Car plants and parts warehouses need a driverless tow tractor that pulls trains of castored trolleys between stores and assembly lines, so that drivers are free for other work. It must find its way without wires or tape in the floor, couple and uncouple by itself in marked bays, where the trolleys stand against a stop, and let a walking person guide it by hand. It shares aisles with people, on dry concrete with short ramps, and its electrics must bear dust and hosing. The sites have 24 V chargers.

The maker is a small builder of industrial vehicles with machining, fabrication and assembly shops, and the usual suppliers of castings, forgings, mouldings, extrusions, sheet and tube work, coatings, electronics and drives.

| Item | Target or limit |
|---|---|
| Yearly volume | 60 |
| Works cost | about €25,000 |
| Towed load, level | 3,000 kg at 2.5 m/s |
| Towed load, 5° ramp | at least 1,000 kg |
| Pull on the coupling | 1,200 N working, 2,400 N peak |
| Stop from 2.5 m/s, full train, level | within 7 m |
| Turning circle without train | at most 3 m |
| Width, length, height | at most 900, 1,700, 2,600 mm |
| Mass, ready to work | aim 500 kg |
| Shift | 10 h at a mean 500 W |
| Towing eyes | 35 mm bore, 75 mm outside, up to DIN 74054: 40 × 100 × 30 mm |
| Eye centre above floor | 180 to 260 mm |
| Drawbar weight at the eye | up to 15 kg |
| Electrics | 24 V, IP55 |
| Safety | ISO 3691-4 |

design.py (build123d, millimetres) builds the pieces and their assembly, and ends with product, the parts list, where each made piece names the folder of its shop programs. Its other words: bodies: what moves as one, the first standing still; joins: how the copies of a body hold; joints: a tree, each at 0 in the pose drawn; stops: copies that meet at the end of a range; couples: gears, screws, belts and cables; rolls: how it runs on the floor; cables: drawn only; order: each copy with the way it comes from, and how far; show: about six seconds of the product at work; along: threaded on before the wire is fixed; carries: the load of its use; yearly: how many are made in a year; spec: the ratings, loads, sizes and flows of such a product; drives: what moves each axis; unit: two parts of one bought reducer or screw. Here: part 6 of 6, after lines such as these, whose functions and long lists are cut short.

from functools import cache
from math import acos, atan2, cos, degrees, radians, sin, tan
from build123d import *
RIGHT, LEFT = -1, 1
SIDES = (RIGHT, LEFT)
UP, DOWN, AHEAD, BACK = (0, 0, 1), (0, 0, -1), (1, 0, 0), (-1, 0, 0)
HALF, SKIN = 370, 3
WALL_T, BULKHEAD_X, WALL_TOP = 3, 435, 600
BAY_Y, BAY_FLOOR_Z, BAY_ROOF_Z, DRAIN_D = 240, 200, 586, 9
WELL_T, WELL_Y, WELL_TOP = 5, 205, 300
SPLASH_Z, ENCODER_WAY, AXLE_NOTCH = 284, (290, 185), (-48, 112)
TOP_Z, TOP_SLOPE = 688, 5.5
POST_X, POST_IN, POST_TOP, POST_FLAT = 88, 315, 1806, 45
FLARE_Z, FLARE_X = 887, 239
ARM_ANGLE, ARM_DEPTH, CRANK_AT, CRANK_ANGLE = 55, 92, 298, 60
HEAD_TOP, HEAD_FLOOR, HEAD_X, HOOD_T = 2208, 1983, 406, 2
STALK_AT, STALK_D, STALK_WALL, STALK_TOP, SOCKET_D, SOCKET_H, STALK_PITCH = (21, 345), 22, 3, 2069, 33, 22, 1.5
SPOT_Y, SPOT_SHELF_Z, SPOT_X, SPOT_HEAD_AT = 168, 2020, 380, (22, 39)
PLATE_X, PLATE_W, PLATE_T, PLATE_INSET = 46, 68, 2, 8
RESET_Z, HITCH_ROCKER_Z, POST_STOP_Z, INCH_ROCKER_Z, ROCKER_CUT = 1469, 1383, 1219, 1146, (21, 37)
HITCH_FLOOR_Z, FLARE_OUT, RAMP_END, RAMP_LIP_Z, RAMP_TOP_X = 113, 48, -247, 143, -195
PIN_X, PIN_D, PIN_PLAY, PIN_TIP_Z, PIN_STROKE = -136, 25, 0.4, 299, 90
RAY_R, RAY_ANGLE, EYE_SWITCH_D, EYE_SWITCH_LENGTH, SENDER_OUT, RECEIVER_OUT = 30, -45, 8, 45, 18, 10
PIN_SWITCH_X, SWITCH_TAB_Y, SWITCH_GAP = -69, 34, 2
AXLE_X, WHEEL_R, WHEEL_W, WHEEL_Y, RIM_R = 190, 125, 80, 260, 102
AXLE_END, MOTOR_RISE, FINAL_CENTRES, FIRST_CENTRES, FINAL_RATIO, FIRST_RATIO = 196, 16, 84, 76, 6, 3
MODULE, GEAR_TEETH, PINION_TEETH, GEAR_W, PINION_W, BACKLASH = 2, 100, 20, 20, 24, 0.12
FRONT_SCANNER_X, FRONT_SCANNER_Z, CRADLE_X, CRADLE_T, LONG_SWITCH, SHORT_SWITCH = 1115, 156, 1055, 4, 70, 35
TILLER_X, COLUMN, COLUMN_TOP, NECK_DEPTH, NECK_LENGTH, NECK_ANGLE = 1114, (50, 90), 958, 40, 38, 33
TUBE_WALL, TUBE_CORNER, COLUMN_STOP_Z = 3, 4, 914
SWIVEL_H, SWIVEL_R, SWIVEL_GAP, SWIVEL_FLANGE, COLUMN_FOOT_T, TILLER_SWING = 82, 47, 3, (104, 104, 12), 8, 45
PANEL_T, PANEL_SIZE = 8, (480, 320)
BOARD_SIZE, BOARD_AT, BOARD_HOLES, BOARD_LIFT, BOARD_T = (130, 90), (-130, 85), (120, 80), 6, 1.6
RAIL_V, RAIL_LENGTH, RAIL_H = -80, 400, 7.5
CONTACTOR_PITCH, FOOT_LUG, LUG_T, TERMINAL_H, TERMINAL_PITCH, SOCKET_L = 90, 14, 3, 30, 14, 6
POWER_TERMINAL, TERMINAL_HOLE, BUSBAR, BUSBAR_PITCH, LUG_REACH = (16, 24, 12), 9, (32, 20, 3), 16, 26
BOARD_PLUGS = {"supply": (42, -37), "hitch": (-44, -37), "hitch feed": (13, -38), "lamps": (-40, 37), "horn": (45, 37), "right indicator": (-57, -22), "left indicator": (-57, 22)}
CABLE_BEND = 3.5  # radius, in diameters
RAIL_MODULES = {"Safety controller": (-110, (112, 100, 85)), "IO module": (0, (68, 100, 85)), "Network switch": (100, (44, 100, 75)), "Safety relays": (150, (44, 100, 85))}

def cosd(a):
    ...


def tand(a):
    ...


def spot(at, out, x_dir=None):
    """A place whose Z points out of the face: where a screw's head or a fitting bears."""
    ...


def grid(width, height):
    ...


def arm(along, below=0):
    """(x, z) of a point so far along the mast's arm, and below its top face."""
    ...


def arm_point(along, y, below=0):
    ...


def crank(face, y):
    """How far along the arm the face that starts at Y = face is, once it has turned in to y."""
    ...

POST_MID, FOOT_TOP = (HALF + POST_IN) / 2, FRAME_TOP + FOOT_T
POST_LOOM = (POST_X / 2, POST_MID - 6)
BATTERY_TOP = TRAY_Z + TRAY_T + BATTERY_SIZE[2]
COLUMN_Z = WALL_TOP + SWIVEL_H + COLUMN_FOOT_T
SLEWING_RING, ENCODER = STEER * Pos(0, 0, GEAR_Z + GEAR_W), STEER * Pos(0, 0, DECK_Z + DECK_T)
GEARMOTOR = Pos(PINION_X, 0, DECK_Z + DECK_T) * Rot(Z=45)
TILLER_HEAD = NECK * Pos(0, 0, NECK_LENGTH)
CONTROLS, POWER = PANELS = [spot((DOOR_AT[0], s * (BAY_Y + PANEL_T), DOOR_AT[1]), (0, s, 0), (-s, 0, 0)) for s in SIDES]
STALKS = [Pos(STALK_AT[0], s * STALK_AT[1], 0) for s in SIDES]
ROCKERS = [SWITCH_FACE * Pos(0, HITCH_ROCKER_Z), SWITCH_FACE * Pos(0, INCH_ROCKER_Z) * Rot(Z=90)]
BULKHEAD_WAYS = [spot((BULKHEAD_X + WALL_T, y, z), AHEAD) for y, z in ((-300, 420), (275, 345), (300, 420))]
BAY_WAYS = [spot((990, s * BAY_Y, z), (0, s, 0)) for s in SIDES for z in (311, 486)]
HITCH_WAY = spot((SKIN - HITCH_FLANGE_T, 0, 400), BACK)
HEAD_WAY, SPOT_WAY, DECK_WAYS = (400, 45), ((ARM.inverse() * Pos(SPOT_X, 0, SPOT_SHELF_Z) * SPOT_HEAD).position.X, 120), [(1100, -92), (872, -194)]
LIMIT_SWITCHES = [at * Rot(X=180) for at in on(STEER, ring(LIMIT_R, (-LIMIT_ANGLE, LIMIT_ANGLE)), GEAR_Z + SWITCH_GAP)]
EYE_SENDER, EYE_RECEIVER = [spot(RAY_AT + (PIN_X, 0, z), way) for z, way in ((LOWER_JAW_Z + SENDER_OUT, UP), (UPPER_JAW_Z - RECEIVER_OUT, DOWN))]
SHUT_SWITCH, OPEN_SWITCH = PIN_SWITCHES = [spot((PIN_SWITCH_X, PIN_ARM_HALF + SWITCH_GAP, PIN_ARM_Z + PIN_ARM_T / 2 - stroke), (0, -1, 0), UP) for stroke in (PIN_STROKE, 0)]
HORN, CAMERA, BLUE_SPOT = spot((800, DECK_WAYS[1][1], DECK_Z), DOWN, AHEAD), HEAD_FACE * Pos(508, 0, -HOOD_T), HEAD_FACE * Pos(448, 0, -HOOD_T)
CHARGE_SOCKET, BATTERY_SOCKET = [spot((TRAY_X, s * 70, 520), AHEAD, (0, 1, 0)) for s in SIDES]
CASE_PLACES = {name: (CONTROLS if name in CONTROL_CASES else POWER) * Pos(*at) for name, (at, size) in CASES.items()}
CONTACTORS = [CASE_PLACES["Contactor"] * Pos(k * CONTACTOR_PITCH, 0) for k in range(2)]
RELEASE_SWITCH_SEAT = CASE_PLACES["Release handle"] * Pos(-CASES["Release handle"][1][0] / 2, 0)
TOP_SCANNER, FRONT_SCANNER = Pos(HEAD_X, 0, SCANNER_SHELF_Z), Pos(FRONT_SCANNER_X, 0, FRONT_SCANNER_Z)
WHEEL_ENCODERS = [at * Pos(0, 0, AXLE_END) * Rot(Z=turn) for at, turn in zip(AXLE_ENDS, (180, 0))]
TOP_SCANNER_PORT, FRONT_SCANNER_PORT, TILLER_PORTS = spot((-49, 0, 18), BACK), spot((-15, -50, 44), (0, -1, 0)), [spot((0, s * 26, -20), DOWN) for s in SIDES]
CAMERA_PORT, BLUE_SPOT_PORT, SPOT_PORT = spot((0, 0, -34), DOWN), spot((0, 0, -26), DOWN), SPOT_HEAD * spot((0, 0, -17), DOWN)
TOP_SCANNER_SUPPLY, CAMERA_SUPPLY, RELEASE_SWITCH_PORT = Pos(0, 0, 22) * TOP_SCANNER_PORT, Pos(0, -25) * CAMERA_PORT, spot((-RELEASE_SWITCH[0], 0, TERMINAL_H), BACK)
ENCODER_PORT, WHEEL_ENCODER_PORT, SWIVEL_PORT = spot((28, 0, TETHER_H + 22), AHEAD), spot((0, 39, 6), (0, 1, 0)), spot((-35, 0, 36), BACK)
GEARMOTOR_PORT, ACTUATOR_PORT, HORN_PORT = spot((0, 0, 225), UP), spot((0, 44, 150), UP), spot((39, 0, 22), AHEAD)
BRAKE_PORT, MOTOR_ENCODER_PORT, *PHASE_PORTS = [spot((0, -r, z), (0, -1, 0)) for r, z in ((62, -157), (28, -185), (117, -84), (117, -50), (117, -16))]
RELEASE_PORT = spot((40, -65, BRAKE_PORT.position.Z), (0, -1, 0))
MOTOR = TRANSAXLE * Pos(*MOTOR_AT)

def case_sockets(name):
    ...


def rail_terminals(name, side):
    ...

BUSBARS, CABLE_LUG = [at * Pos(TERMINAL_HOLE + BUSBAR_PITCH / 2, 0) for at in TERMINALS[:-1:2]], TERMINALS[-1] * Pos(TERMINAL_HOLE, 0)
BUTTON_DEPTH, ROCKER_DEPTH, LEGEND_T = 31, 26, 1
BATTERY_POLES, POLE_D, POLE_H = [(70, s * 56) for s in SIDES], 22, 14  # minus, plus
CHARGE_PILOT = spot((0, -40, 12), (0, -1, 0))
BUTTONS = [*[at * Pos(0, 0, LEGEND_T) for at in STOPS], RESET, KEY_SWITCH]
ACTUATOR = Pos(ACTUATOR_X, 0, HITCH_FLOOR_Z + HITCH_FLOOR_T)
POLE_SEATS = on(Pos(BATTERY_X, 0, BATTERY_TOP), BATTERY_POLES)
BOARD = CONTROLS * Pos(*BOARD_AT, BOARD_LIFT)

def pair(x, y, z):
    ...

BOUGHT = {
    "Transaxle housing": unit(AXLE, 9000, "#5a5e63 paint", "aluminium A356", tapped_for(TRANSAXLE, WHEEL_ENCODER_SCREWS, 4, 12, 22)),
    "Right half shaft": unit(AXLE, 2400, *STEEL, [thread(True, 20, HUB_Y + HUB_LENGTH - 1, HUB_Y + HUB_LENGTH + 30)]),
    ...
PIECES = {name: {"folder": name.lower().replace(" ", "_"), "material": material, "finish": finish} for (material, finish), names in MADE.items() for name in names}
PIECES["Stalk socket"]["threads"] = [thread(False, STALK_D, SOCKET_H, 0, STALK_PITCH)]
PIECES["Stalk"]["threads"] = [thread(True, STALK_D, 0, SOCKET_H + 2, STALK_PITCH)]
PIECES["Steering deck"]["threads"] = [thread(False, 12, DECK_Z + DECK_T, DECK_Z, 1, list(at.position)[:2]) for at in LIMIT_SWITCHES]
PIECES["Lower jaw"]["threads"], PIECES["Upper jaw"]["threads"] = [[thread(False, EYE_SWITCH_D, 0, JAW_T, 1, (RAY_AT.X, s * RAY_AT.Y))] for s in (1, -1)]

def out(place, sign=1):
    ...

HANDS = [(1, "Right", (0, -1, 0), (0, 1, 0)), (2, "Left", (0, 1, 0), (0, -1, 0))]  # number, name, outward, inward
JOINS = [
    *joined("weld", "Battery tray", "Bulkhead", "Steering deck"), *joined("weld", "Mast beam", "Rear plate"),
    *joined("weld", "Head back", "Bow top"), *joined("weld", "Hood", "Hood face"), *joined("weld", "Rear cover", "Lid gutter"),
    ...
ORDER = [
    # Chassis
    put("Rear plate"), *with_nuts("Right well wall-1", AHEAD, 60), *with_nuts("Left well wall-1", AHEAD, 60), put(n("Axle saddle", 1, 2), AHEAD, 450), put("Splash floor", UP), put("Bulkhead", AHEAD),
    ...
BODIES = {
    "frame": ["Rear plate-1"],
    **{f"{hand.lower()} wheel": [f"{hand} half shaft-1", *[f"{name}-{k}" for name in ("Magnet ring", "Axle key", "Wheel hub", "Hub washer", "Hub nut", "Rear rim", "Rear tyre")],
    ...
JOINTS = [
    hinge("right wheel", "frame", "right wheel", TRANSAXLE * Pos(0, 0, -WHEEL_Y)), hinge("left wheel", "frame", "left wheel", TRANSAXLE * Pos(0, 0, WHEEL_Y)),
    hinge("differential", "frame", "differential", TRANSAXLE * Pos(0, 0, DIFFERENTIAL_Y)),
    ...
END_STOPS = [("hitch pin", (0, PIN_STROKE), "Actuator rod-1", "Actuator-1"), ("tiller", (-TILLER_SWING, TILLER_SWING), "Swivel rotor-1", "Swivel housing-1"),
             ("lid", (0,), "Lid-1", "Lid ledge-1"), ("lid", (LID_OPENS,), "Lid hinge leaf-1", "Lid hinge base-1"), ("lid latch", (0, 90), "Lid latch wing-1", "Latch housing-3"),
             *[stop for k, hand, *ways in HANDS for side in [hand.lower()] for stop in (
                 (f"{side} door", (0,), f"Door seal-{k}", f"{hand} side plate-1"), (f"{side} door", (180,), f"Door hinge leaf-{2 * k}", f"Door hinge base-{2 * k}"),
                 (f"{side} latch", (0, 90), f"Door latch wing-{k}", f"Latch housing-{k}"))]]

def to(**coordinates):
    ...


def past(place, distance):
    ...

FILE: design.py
def lead(d, start, *legs, end, finish="black rubber", turns_with="frame"):
    """A cable from socket to socket. Each leg leads to the next corner: to(x=...) moves the last one, "yz" lines it up with the end,
    and a point stands for itself. What lies above the tiller's swivel belongs to turns_with."""
    corners, radius = [start.position], CABLE_BEND * d
    for leg in legs:
        leg = {axis: getattr(end.position, axis.upper()) for axis in leg} if isinstance(leg, str) else leg
        corners.append(Vector(*[leg.get(axis, old) for axis, old in zip("xyz", corners[-1])]) if isinstance(leg, dict) else Vector(leg))
    corners.append(end.position)
    points = [(corners[0], out(start))]
    for before, corner, after in zip(corners, corners[1:], corners[2:]):
        a, b = (corner - before).normalized(), (after - corner).normalized()
        half = a.get_angle(b) / 2
        if half > 0.01:
            middle = corner + (b - a).normalized() * radius * (1 / cosd(half) - 1)
            points += [(corner - a * radius * tand(half), a), *[(middle, (a + b).normalized())] * (half > 20), (corner + b * radius * tand(half), b)]
    points.append((corners[-1], out(end, -1)))
    body = lambda point: turns_with if point.Z > WALL_TOP + SWIVEL_H else "frame"
    return {"d": d, "finish": finish, "through": [[body(point), [round(v, 2) for v in point], [round(v, 4) for v in way]] for point, way in points]}


def plug(frame, port):
    return frame * port * Pos(0, 0, SOCKET_L)


def case_plug(name, side, k, frame=None):
    return plug(frame or CASE_PLACES[name], case_sockets(name)[side][k])


def terminal(name, side, k):
    """Terminal k on top of (1) or under (-1) a rail module."""
    return plug(CONTROLS * Pos(RAIL_MODULES[name][0], RAIL_V), rail_terminals(name, side)[k])


def contact(button, k):
    return BUTTONS[button - 1] * spot((*((-7, 0), (7, 0), (0, 7))[k], -BUTTON_DEPTH), DOWN)


def rocker_tab(rocker, k):
    return ROCKERS[rocker - 1] * spot((0, SIDES[k] * 8, -ROCKER_DEPTH), DOWN)


def board_plug(name):
    return BOARD * Pos(*BOARD_PLUGS[name], BOARD_T)


def slot(k, columns=4, rows=5, pitch=6.5):
    """Where cable k lies in a grommet: across and up from its middle. The last ones lie at either side of the grid."""
    if k >= columns * rows:
        return SIDES[k % 2] * (columns + 1) / 2 * pitch, (0, -pitch, pitch)[(k - columns * rows) // 2]
    return (k % columns - (columns - 1) / 2) * pitch, (k // columns - (rows - 1) / 2) * pitch


LOOM_Y, LOOM_Z = BULKHEAD_WAYS[2].position.Y, BULKHEAD_WAYS[2].position.Z
NOSE_WAY_X, NOSE_LOW_Z, NOSE_HIGH_Z = BAY_WAYS[0].position.X, BAY_WAYS[0].position.Z, BAY_WAYS[1].position.Z
OVER_RAIL_Z, UNDER_RAIL_Z, OVER_CASES_Z, FAN_X = 388, 234, 562, BULKHEAD_X + 30
POST_LANE_Y, HITCH_LANE_X = POST_IN + 10, -22


def aft(k, first=None):
    """From the control bay back through the bulkhead."""
    y, z = slot(k)
    return first or to(z=OVER_RAIL_Z), to(x=FAN_X, y=y - LOOM_Y, z=z + LOOM_Z)


def board_aft(k):
    return aft(k, to(y=slot(k)[0] - LOOM_Y))


def across(k, x):
    """Behind the bulkhead to the power bay."""
    return to(x=x), to(y=LOOM_Y + slot(k)[0], z=LOOM_Z + slot(k)[1])


def left_aft(k):
    """From the power bay back through the bulkhead."""
    return to(x=FAN_X + 40, y=LOOM_Y + slot(k)[0], z=LOOM_Z + slot(k)[1]), to(x=300)


def fore(lane, k, height):
    """From under the rail modules forward, and through the bay wall into the nose."""
    x, z = slot(k, 3, 2, 10)
    return to(z=UNDER_RAIL_Z + 4 - 4.5 * lane), to(x=NOSE_WAY_X + x, y=-285 - z - (height - NOSE_LOW_Z) / 7), to(z=height + z)


def up_post(s, x, y, cross_x=200):
    """From the loom along the rear compartment to the foot of a post."""
    return (to(x=cross_x), to(y=150), to(x=x, y=y)) if s == LEFT else (to(x=cross_x), to(x=x, y=-y))


def to_head(below, cross_x, y=POST_MID - 2):
    """Up the left post and along its arm into the head."""
    bend = crank(POST_MID, POST_MID)
    x = POST_X / 2 + 6 + below - ARM_DEPTH / 2
    knee = (x - arm(0, below)[0]) / cosd(ARM_ANGLE)
    return *up_post(LEFT, x, y, cross_x), arm_point(knee, y, below), arm_point(bend, y, below), arm_point(HEAD_WAY[0], y - (HEAD_WAY[0] - bend) * tand(CRANK_ANGLE), below)


def to_hitch(y, z):
    return to(x=250), to(x=90, y=y, z=HITCH_WAY.position.Z + z), to(x=HITCH_LANE_X)


def beacon_terminal(k):
    return Pos(HEAD_X, 0, HEAD_FLOOR) * Pos(*grid(11, 11)[k])


def switch_tail(place, length):
    return place * spot((0, 0, -length), DOWN)


SAFETY, IO, SWITCH, RELAYS = RAIL_MODULES
RED = "#c0281e plastic"
POLES = [at * Pos(0, 0, POLE_H) for at in POLE_SEATS]
PLUG_WAYS, SOCKET_WAYS, CHARGE_WAYS = [[at * spot((s * 14, y, 13), (0, y, 0)) for s in SIDES] for at, y in ((BATTERY_SOCKET, 95), (BATTERY_SOCKET, -40), (CHARGE_SOCKET, -40))]
CAMERA_PLUG, BLUE_SPOT_PLUG, TILLER_PLUGS = plug(CAMERA, CAMERA_PORT), plug(BLUE_SPOT, BLUE_SPOT_PORT), [plug(TILLER_HEAD, port) for port in TILLER_PORTS]
CAMERA_FEED = plug(CAMERA, CAMERA_SUPPLY)
SPOT_PLUGS = [plug(at, SPOT_PORT) for at in pair(SPOT_X, SPOT_Y, SPOT_SHELF_Z)]
PHASE_WAY = BULKHEAD_WAYS[1].position

# Supply rails
#   B+   24 V, 130 A rated, 200 A for a minute: battery, 200 A pole fuse, plug, isolator, 160 A fuse, two contactors in series, inverter; busbars from isolator to second contactor
#        behind the contactors, the inverter's fused taps: 40 A for the steering drive, 10 A for the hitch
#   B-   battery, plug, inverter, and from there to steering drive, hitch and converter; neither pole touches the chassis
#   Key  24 V 5 A: key fuse, key switch, the inverter's key input and the converter's remote input. The key input feeds the inverter's logic and precharges both drives
#        through its resistor, and the contactors close only when it reports them charged. With the key off, nothing draws current
#   24 V 10 A, isolated, 150 W with everything on: converter, on the 15 A fuse ahead of the contactors; it cuts out when the battery is 80% empty.
#        The IO module's fused outlets feed safety controller, switch, computer and interface board, and by two leads up the left post the top scanner (10 W) and the camera (8 W)
#   Charge  24 V 40 A from a charger on the wall: charge socket under the lid, 50 A fuse, isolator, battery; its pilot contact keeps the contactors open
# Drives
#   traction motor, 130 A rated and 250 A peak: inverter, three 25 mm2 cores; motor encoder: inverter
#   brake, 1.5 A: the inverter's brake output, in series with safety relay 1; by hand: Bowden cable from the release handle behind the left door, whose switch reports it
#   steering motor, 30 A peak: steering drive, one hybrid cable with its Hall sensors
#   hitch actuator, 2.5 A, and 4 A starting or stalled: 10 A tap, safety relay 2, then its own fuse and the reversing relays on the interface board, apart from the control rail
# The looms are made up with their plugs, laid into split grommets, tied down every 200 mm and sealed in the bays' grommets by slit inserts
# Safety controller
#   inputs, on two channels each: six stop buttons in four chains, reset, the key's mode, the tiller's enabling and body-contact switches, front scanner, both wheel encoders,
#        steering encoder, release switch, tilt sensor; also both steering limit switches, both pin switches, the eye's receiver, the charge pilot,
#        and the mirror contacts of contactors and safety relays
#   outputs: the inverter's safe stop and emergency reverse, both contactors, safety relay 1 (brake), safety relay 2 (hitch), the eye's sender, pulsed to test the beam
#   A stop cuts the hitch at once, and has the inverter brake at 0.6 m/s2, or 0.3 on a downgrade, while the steering holds its course (category 1). At standstill, or as soon
#        as the wheel encoders leave that ramp, contactors and brake relay drop: all three drives are dead and the brake is shut. A welded contact bars the reset
#   While the release handle is off its rest, the contactors stay open and the reset is barred, with the key at either mode. After each reset the inverter pulls
#        with 1,550 N against the shut brake; if a wheel turns, traction stays barred
#   Speed limits, watched on the wheel encoders; beyond one, contactors and brake relay drop within 0.1 s
#        by steering angle, for 1 m/s2 sideways where the inner wheel lifts at 3.6: 2.5 m/s to 6 degrees, 1.5 to 17, 1.1 to 30, 0.7 to 55, 0.5 to 70
#        on a downgrade, which is more than 1 degree nose down at the tilt sensor: half of these, and 1.1 m/s at most. The route slows the train ahead of each ramp
#        in reverse 0.3 m/s. Driverless it backs only to couple or uncouple, in a marked bay, with horn and beacon on, and the inverter holds its push to 400 N
#   The hitch has power only while both wheels stand, and the tractor tows only with the pin shut
#   With the key at hand and the tiller's enabling switch held, the wheel follows the swivel's angle sensor, and speed is held to 1.1 m/s, or 0.55 with an eye in the jaw.
#        The scanner's field is blanked only where the operator walks: anything within 1.5 m behind or beside him cuts the speed to 0.25 m/s, or 0.15 on a downgrade
#   The body-contact switch takes no ramp: within 0.05 s the inverter brakes with all that the tyres grip, backs 0.3 m away from the operator, and only then is the brake shut.
#        From 0.25 m/s the full train stops in 57 mm, before the guard lip, 72 mm behind the button, reaches him; from the hand speeds in 0.27 m
#   Over Ethernet it gives the computer the steering angle, both wheels' travel and the scanner's warning fields; the computer homes the steering drive on that angle
# IO module: both rockers, the tiller's throttles (CAN) and its swivel's angle sensor; CAN to inverter, steering drive, computer and interface board
# Network switch, data only: top scanner, camera, computer, safety controller
# Interface board: beacon, blue spot and line lamps (one loom, looped through the beacon), both indicators, horn
CABLES = [
    # Power
    *[lead(10, pole, to(z=BATTERY_TOP + 70), "xy", end=way, finish=finish) for pole, way, finish in zip(POLES, PLUG_WAYS, ("black rubber", RED))],
    lead(10, SOCKET_WAYS[1], to(z=435), to(x=850), to(x=NOSE_WAY_X, y=150, z=NOSE_HIGH_Z), "y", end=case_plug("Isolator", 0, 0), finish=RED),
    lead(10, CABLE_LUG * spot((0, -LUG_REACH, 5), (0, -1, 0)), to(z=424), to(x=720, y=BAY_Y + PANEL_T + TERMINAL_H), "z", end=case_plug("Inverter", 0, 3), finish=RED),
    lead(10, SOCKET_WAYS[0], to(z=400), to(x=NOSE_WAY_X - 6, y=130), "z", to(y=305), to(x=736), to(x=706, y=BAY_Y + PANEL_T + TERMINAL_H), end=case_plug("Inverter", 0, 1)),
    lead(8, case_plug("Inverter", 0, 2), end=case_plug("Steering drive", 1, 1)),
    lead(5, case_plug("Fuse", 2, 0), to(z=OVER_CASES_Z + 14), "x", end=case_plug("Converter", 2, 0), finish=RED),
    lead(4, case_plug("Inverter", 2, 2), to(z=412), to(y=342), "z", to(x=550), "y", end=case_plug("Converter", 0, 0)),
    lead(5, terminal(IO, 1, 5), *aft(11), *across(17, 400), to(x=FAN_X - 5), to(z=OVER_CASES_Z), "xy", end=case_plug("Converter", 2, 1)),
    # Key and charging
    lead(4, case_plug("Fuse", 2, 1), to(z=OVER_CASES_Z + 7), to(x=FAN_X + 40, y=330), *left_aft(13), to(x=110), to(y=0, z=contact(8, 0).position.Z), end=contact(8, 0), finish=RED),
    lead(4, contact(8, 1), to(x=100), to(x=260, y=LOOM_Y + slot(9)[0], z=LOOM_Z + slot(9)[1]), to(x=FAN_X + 20), "xy", end=case_plug("Inverter", 2, 4), finish=RED),
    lead(7, CHARGE_WAYS[1], to(z=452), to(x=860), to(x=NOSE_WAY_X - 12, y=160, z=NOSE_HIGH_Z - 11), to(y=338), to(x=900, z=430), "x", "y", end=case_plug("Fuse", 3, 0), finish=RED),
    lead(7, CHARGE_WAYS[0], to(z=375), to(x=850), to(x=NOSE_WAY_X - 7, y=150, z=NOSE_LOW_Z + 10), to(y=335), to(z=216), "xy", end=case_plug("Inverter", 3, 0)),
    lead(4, terminal(SAFETY, -1, 5), *fore(6, 5, NOSE_LOW_Z), to(y=-200), to(x=800, z=400), "xy", end=plug(CHARGE_SOCKET, CHARGE_PILOT)),
    # Traction and steering
    *[lead(10, plug(MOTOR, port), to(z=PHASE_WAY.Z + 12 * (1 - k)), "y", to(x=BULKHEAD_X + 14), to(x=FAN_X + 6, z=case_plug("Inverter", 1, 2 - k).position.Z),
           end=case_plug("Inverter", 1, 2 - k), finish="#e8700a plastic") for k, port in enumerate(PHASE_PORTS)],
    lead(5, plug(MOTOR, MOTOR_ENCODER_PORT), to(z=LOOM_Z + slot(12)[1]), to(y=LOOM_Y + slot(12)[0]), to(x=FAN_X), "xy", end=case_plug("Inverter", 2, 0)),
    lead(5, terminal(RELAYS, 1, 4), *aft(12), *across(8, 360), to(x=FAN_X), "xy", end=case_plug("Inverter", 2, 1)),  # brake output and hitch tap
    lead(5, terminal(RELAYS, 1, 5), *aft(17), to(x=MOTOR.position.X), "y", end=plug(MOTOR, BRAKE_PORT)),
    lead(5, plug(MOTOR, RELEASE_PORT), to(z=LOOM_Z + slot(20)[1]), to(y=LOOM_Y + slot(20)[0]), to(x=FAN_X + 10), to(x=520, y=335), to(x=750), to(x=785, y=BAY_Y + PANEL_T + TERMINAL_H, z=case_plug("Release handle", 1, 0).position.Z),
         end=case_plug("Release handle", 1, 0)),
    lead(9, plug(GEARMOTOR, GEARMOTOR_PORT), to(z=540), to(x=NOSE_WAY_X + 12, y=185), to(z=NOSE_LOW_Z + 6), "y", to(x=940, z=NOSE_LOW_Z), end=case_plug("Steering drive", 0, 1)),
    # Buses, and the controllers' supply
    lead(5, terminal(IO, 1, 4), *aft(10), *across(3, 385), to(x=FAN_X), to(x=520, y=328), to(x=703), "z", "y", end=case_plug("Inverter", 0, 4)),
    lead(5, case_plug("Inverter", 0, 0), end=case_plug("Steering drive", 1, 0)),
    lead(5, terminal(IO, -1, 0), to(z=UNDER_RAIL_Z), "x", end=terminal(SAFETY, -1, 7)),
    lead(5, terminal(IO, -1, 3), to(z=UNDER_RAIL_Z), "x", end=terminal(SWITCH, -1, 0)),
    lead(5, terminal(IO, 1, 0), "yz", end=case_plug("Computer", 0, 0)),
    lead(5, terminal(IO, 1, 1), to(z=OVER_RAIL_Z), to(y=-318), "xz", end=board_plug("supply")),
    lead(6, case_plug("Computer", 1, 0), to(x=930), to(z=OVER_RAIL_Z + 3), "xy", end=terminal(SWITCH, 1, 2)),
    # Safety
    lead(4, terminal(SAFETY, 1, 12), *aft(7), *across(18, 370), to(x=FAN_X + 5), to(z=OVER_CASES_Z), "xy", end=case_plug("Contactor", 2, 1, CONTACTORS[1])),
    lead(4, case_plug("Contactor", 2, 0, CONTACTORS[1]), to(z=OVER_CASES_Z - 15), "x", end=case_plug("Contactor", 2, 1)),
    lead(4, terminal(SAFETY, 1, 1), *aft(21), *across(19, 415), to(x=FAN_X + 10), to(x=520, y=322, z=430), "x", "y", end=case_plug("Contactor", 3, 0, CONTACTORS[1])),  # mirror contacts
    lead(4, case_plug("Contactor", 3, 0, CONTACTORS[1]), to(z=434), to(y=310), "x", "y", end=case_plug("Contactor", 3, 0)),
    lead(4, terminal(SAFETY, 1, 0), *aft(5), *across(5, 377), to(x=FAN_X), "xy", end=case_plug("Inverter", 2, 3)),  # safe stop
    lead(4, terminal(SAFETY, 1, 3), *aft(22), *across(6, 392), to(x=FAN_X), "xy", end=case_plug("Inverter", 2, 5)),  # emergency reverse
    lead(4, terminal(SAFETY, 1, 6), to(z=OVER_RAIL_Z + 28), "xy", end=case_plug("Tilt sensor", 3, 0)),
    lead(4, terminal(SAFETY, -1, 14), *fore(1, 4, NOSE_HIGH_Z), to(y=-180), to(x=930, y=-110), to(y=110), to(x=NOSE_WAY_X + 11, y=180, z=NOSE_HIGH_Z + 9), "y", "z",
         end=plug(RELEASE_SWITCH_SEAT, RELEASE_SWITCH_PORT)),
    lead(5, terminal(SAFETY, 1, 7), to(z=OVER_RAIL_Z), "x", end=terminal(RELAYS, 1, 0)),
    lead(5, terminal(SAFETY, -1, 6), to(z=UNDER_RAIL_Z - 8), "x", end=terminal(SWITCH, -1, 1)),  # Ethernet
    lead(4, terminal(SAFETY, 1, 2), *aft(20), to(x=280), to(x=130, y=contact(8, 2).position.Y, z=560), "z", end=contact(8, 2)),  # mode
    lead(4, terminal(SAFETY, 1, 9), *aft(1), to(x=210), to(x=120, y=-160), "z", "y", end=contact(1, 0)),
    lead(4, contact(1, 1), to(x=52), "y", end=contact(2, 0)),
    lead(4, terminal(SAFETY, 1, 8), *aft(0), *up_post(RIGHT, PLATE_X - 7, POST_LANE_Y), "z", end=contact(6, 0)),
    lead(4, contact(6, 1), to(y=-POST_LANE_Y), "z", end=contact(7, 1)),
    *[lead(5, terminal(SAFETY, 1, 10 + k), *aft(2 + k), to(x=ENCODER_WAY[0] + 25 * k), to(z=WELL_TOP + 5), to(x=ENCODER_WAY[0], y=s * ENCODER_WAY[1]), to(z=220), to(y=s * (AXLE_END + 6), z=170), "z",
           end=plug(at, WHEEL_ENCODER_PORT)) for k, s, at in zip((0, 1), SIDES, WHEEL_ENCODERS)],
    lead(6, terminal(SAFETY, -1, 8), *fore(7, 1, NOSE_LOW_Z), to(y=-180), to(x=DECK_WAYS[0][0], y=DECK_WAYS[0][1]), "z", end=plug(FRONT_SCANNER, FRONT_SCANNER_PORT)),
    lead(5, terminal(SAFETY, -1, 9), *fore(6, 0, NOSE_LOW_Z), to(y=-140), to(x=945, y=-60, z=plug(ENCODER, ENCODER_PORT).position.Z), "y", end=plug(ENCODER, ENCODER_PORT)),
    lead(4, terminal(SAFETY, -1, 10), *fore(5, 2, NOSE_LOW_Z), to(y=-190), "xy", end=switch_tail(LIMIT_SWITCHES[0], LONG_SWITCH)),
    lead(4, terminal(SAFETY, -1, 11), *fore(4, 3, NOSE_LOW_Z), to(y=-170), to(x=935, y=-70, z=335), "xy", end=switch_tail(LIMIT_SWITCHES[1], LONG_SWITCH)),
    lead(4, terminal(SAFETY, -1, 12), *fore(3, 3, NOSE_HIGH_Z), to(y=-205), to(x=past(contact(3, 0), 50).X, z=past(contact(3, 0), 50).Z), "y", end=contact(3, 0)),
    lead(4, contact(3, 1), past(contact(3, 1), 30), "y", end=contact(4, 0)),
    lead(4, terminal(SAFETY, -1, 13), *fore(2, 0, NOSE_HIGH_Z), to(y=-120), "xy", to(z=COLUMN_Z), end=spot((TILLER_X - 6, 0, COLUMN_STOP_Z - 11), DOWN), turns_with="tiller"),
    # Tiller and rockers
    *[lead(d, start, *fore(lane, k, NOSE_HIGH_Z), to(y=-135), to(x=TILLER_X + 3, y=s * 5), to(z=740), to(x=past(at, 14).X, y=at.position.Y, z=820), past(at, 14), end=at, turns_with="tiller")
      for s, at, (d, start, lane, k) in zip(SIDES, TILLER_PLUGS, ((5, terminal(SAFETY, -1, 4), 4, 5), (6, terminal(IO, -1, 4), 1, 1)))],
    lead(4, terminal(IO, -1, 5), *fore(0, 2, NOSE_HIGH_Z), to(y=-160), to(x=1040, y=0, z=560), "z", end=plug(Pos(TILLER_X, 0, WALL_TOP), SWIVEL_PORT)),
    lead(4, terminal(IO, 1, 2), *aft(4), *up_post(RIGHT, PLATE_X - 8, POST_LANE_Y + 6, 220), "z", end=rocker_tab(2, 1)),
    lead(4, rocker_tab(2, 0), to(y=-POST_LANE_Y - 6), to(x=PLATE_X, z=INCH_ROCKER_Z + 45), "z", end=rocker_tab(1, 0)),
    # Hitch
    lead(5, terminal(RELAYS, 1, 3), to(z=OVER_RAIL_Z + 6), to(x=760, y=-325), "xz", end=board_plug("hitch feed")),
    lead(6, board_plug("hitch"), *board_aft(13), *to_hitch(9, 0), "xy", end=plug(ACTUATOR, ACTUATOR_PORT)),
    lead(4, terminal(SAFETY, 1, 13), *aft(9), *to_hitch(0, 8), to(y=40), to(x=PIN_SWITCH_X, y=72, z=400), "z", end=switch_tail(OPEN_SWITCH, SHORT_SWITCH)),
    lead(4, terminal(SAFETY, 1, 14), *aft(6), *to_hitch(0, -8), to(y=40), to(x=PIN_SWITCH_X, y=72), "z", end=switch_tail(SHUT_SWITCH, SHORT_SWITCH)),
    lead(4, terminal(SAFETY, 1, 15), *aft(8), *to_hitch(-8, 0), to(y=-60), to(z=HITCH_FLOOR_Z + 24), to(x=-40, y=-68), to(x=-85), "xy", end=switch_tail(EYE_SENDER, EYE_SWITCH_LENGTH)),
    lead(4, terminal(SAFETY, 1, 4), *aft(23), *to_hitch(-7, 7), to(y=-70), to(x=-132), "xy", end=switch_tail(EYE_RECEIVER, EYE_SWITCH_LENGTH)),
    # Mast, lamps and horn
    lead(6, terminal(SWITCH, 1, 3), *aft(14), *to_head(39, 300), to(y=55), "yz", end=plug(TOP_SCANNER, TOP_SCANNER_PORT)),
    lead(6, terminal(SWITCH, 1, 4), *aft(15), *to_head(46, 310), to(y=-12), to(x=365, y=0, z=2088), past(CAMERA_PLUG, 25), end=CAMERA_PLUG),
    lead(4, terminal(IO, 1, 6), *aft(24), *to_head(43, 280, POST_MID - 10), to(y=48), "yz", end=plug(TOP_SCANNER, TOP_SCANNER_SUPPLY)),
    lead(4, terminal(IO, 1, 7), *aft(25), *to_head(50, 290, POST_MID - 10), to(y=62), to(x=365, y=CAMERA_FEED.position.Y, z=2088), past(CAMERA_FEED, 25), end=CAMERA_FEED),
    lead(6, board_plug("lamps"), *board_aft(19), *to_head(53, 320), to(y=30), past(beacon_terminal(1), 45), end=beacon_terminal(1)),
    lead(4, beacon_terminal(2), past(beacon_terminal(2), 30), past(BLUE_SPOT_PLUG, 20), end=BLUE_SPOT_PLUG),
    *[lead(4, at, past(at, 16), to(y=s * SPOT_WAY[1]), arm_point(SPOT_WAY[0], s * SPOT_WAY[1], 61), to(y=s * 40), past(beacon_terminal(k), 60), end=beacon_terminal(k))
      for at, s, k in zip(SPOT_PLUGS, SIDES, (0, 3))],
    *[lead(4, board_plug(name), *board_aft(k), *up_post(s, POST_LOOM[0] - 11, POST_LOOM[1] + 3, 240), to(z=TOP_Z), to(x=STALK_AT[0], y=s * STALK_AT[1], z=FLARE_Z),
           end=at * spot((0, 0, STALK_TOP + SKIN), DOWN)) for name, k, s, at in zip(("right indicator", "left indicator"), (16, 18), SIDES, STALKS)],
    lead(4, board_plug("horn"), to(y=-330), to(x=NOSE_WAY_X - 2, z=NOSE_HIGH_Z + 14), to(y=DECK_WAYS[1][1]), to(x=DECK_WAYS[1][0]), "z", end=plug(HORN, HORN_PORT)),
]
WORKING_PULL, PEAK_PULL, ROAD_SPEED = 1200, 2400, 2500
product = {
    "name": "Driverless tow tractor, 3,000 kg",
    "yearly": 60,
    "pieces": {**PIECES, **BOUGHT},
    "bodies": BODIES,
    "joins": JOINS,
    "joints": JOINTS,
    "stops": [{"joint": joint, "at": at, "between": [a, b]} for joint, ends, a, b in END_STOPS for at in ends],
    "couples": [{"follows": "pinion", "drive": "steering", "ratio": -GEAR_TEETH / PINION_TEETH, "between": ["Pinion-1", "Steering gear-1"]},
                # In a turn the differential lets the wheels run at different speeds
                *[{"follows": f"{hand.lower()} wheel", "drive": "differential", "ratio": 1, "between": [f"{hand} half shaft-1", "Differential-1"], "unit": True} for k, hand, *ways in HANDS],
                {"follows": "layshaft", "drive": "differential", "ratio": -FINAL_RATIO, "between": ["Layshaft-1", "Differential-1"], "unit": True},
                {"follows": "motor", "drive": "layshaft", "ratio": -FIRST_RATIO, "between": ["Motor rotor-1", "Layshaft-1"], "unit": True}],
    # Traction: 8.7 Nm at 2,750 rpm x 18 x 0.95 pulls 1,190 N, and 950 N at 2.5 m/s; the 3,570 kg train rolls with 700 N on the level
    # Braking: 3,310 N rest on the rear axle. At a friction of 0.7 the tyres grip to 2,900 N pulling, but to 1,790 N with the train pushing. The brake gives 12 Nm x 18 = 1,730 N,
    #   so the wheels keep turning. From 2.5 m/s the train stops in 5.7 m with its reaction time, and in 7.3 m on the 1.3 degrees that the tilt sensor may pass: inside the 9 m field
    # On 5 degrees the load is 1,200 kg, and gravity pulls with 1,520 N. It climbs with 1,860 N. Going down, the tyres grip to 1,740 N, and the brake alone gives 0.31 m/s2:
    #   2.6 m from 1.1 m/s, as with 3,000 kg on 2 degrees. Parked there, the brake holds 1.14 times that pull, and 1.37 with the wheels' 350 N of drag
    # Steering: 1 Nm at 3,000 rpm x 50 x 5, held to the gearbox's 20 Nm; the wheel scrubs with 35 Nm. The rear axle drives up to 70 degrees of lock;
    #   beyond that the controller gives no traction, and the rest serves to push the tractor round by hand
    # Hitch: the guide rod's friction leaves the pin 410 N of the 500. It moves in a slack eye: before it couples or uncouples, the tractor backs the eye into the throat,
    #   where a 100 mm eye's bore lies 2 mm off the pin; from a smaller eye it then draws forward by 48 mm less the eye's radius
    "drives": [{"joint": "differential", "by": ["Motor stator-1", "Motor rotor-1"], "rated": 148, "peak": 300, "speed": degrees(ROAD_SPEED / WHEEL_R), "brake": True},
               {"joint": "steering", "by": ["Steering gearmotor-1", "Gearmotor shaft-1"], "rated": 95, "peak": 190, "speed": 60},
               {"joint": "hitch pin", "by": ["Actuator-1", "Actuator rod-1"], "rated": 400, "peak": 500, "speed": 30}],
    "rolls": {"along": list(AHEAD), "wheels": [["right wheel", "Rear tyre-1"], ["left wheel", "Rear tyre-2"], ["front wheel", "Front tyre-1"]], "driven_by": "left wheel"},
    "cables": CABLES,
    "order": ORDER,
    "show": [{"move": {"differential": degrees(-300 / WHEEL_R)}, "seconds": 1.2, "steady": True}, {"move": {"hitch pin": PIN_STROKE}, "seconds": 1}, {"light": True, "seconds": 0.3},
             {"move": {"differential": degrees(600 / WHEEL_R)}, "seconds": 1.5}, {"move": {"steering": 60, "tiller": 30}, "seconds": 0.8}, {"move": {"steering": -60, "tiller": -30}, "seconds": 1},
             {"move": {"steering": 0, "tiller": 0, "differential": degrees(594 / WHEEL_R)}, "seconds": 0.6}, {"move": {"hitch pin": 0}, "seconds": 0.8}],
    # The 3,000 kg roll on their own castors, so the load is a pull and no payload
    "carries": [{"on": ["Hitch bush-1"], "newtons": WORKING_PULL, "way": list(BACK)}],
    # IP55 is meant for the two electrical bays and the bought units
    "spec": {"grams": 500000, "volts": 24, "watts": 500, "run_hours": 10, "ip": 55,
             "loads": [{"on": "Hitch bush-1", "newtons": PEAK_PULL, "way": list(BACK)}]},
}
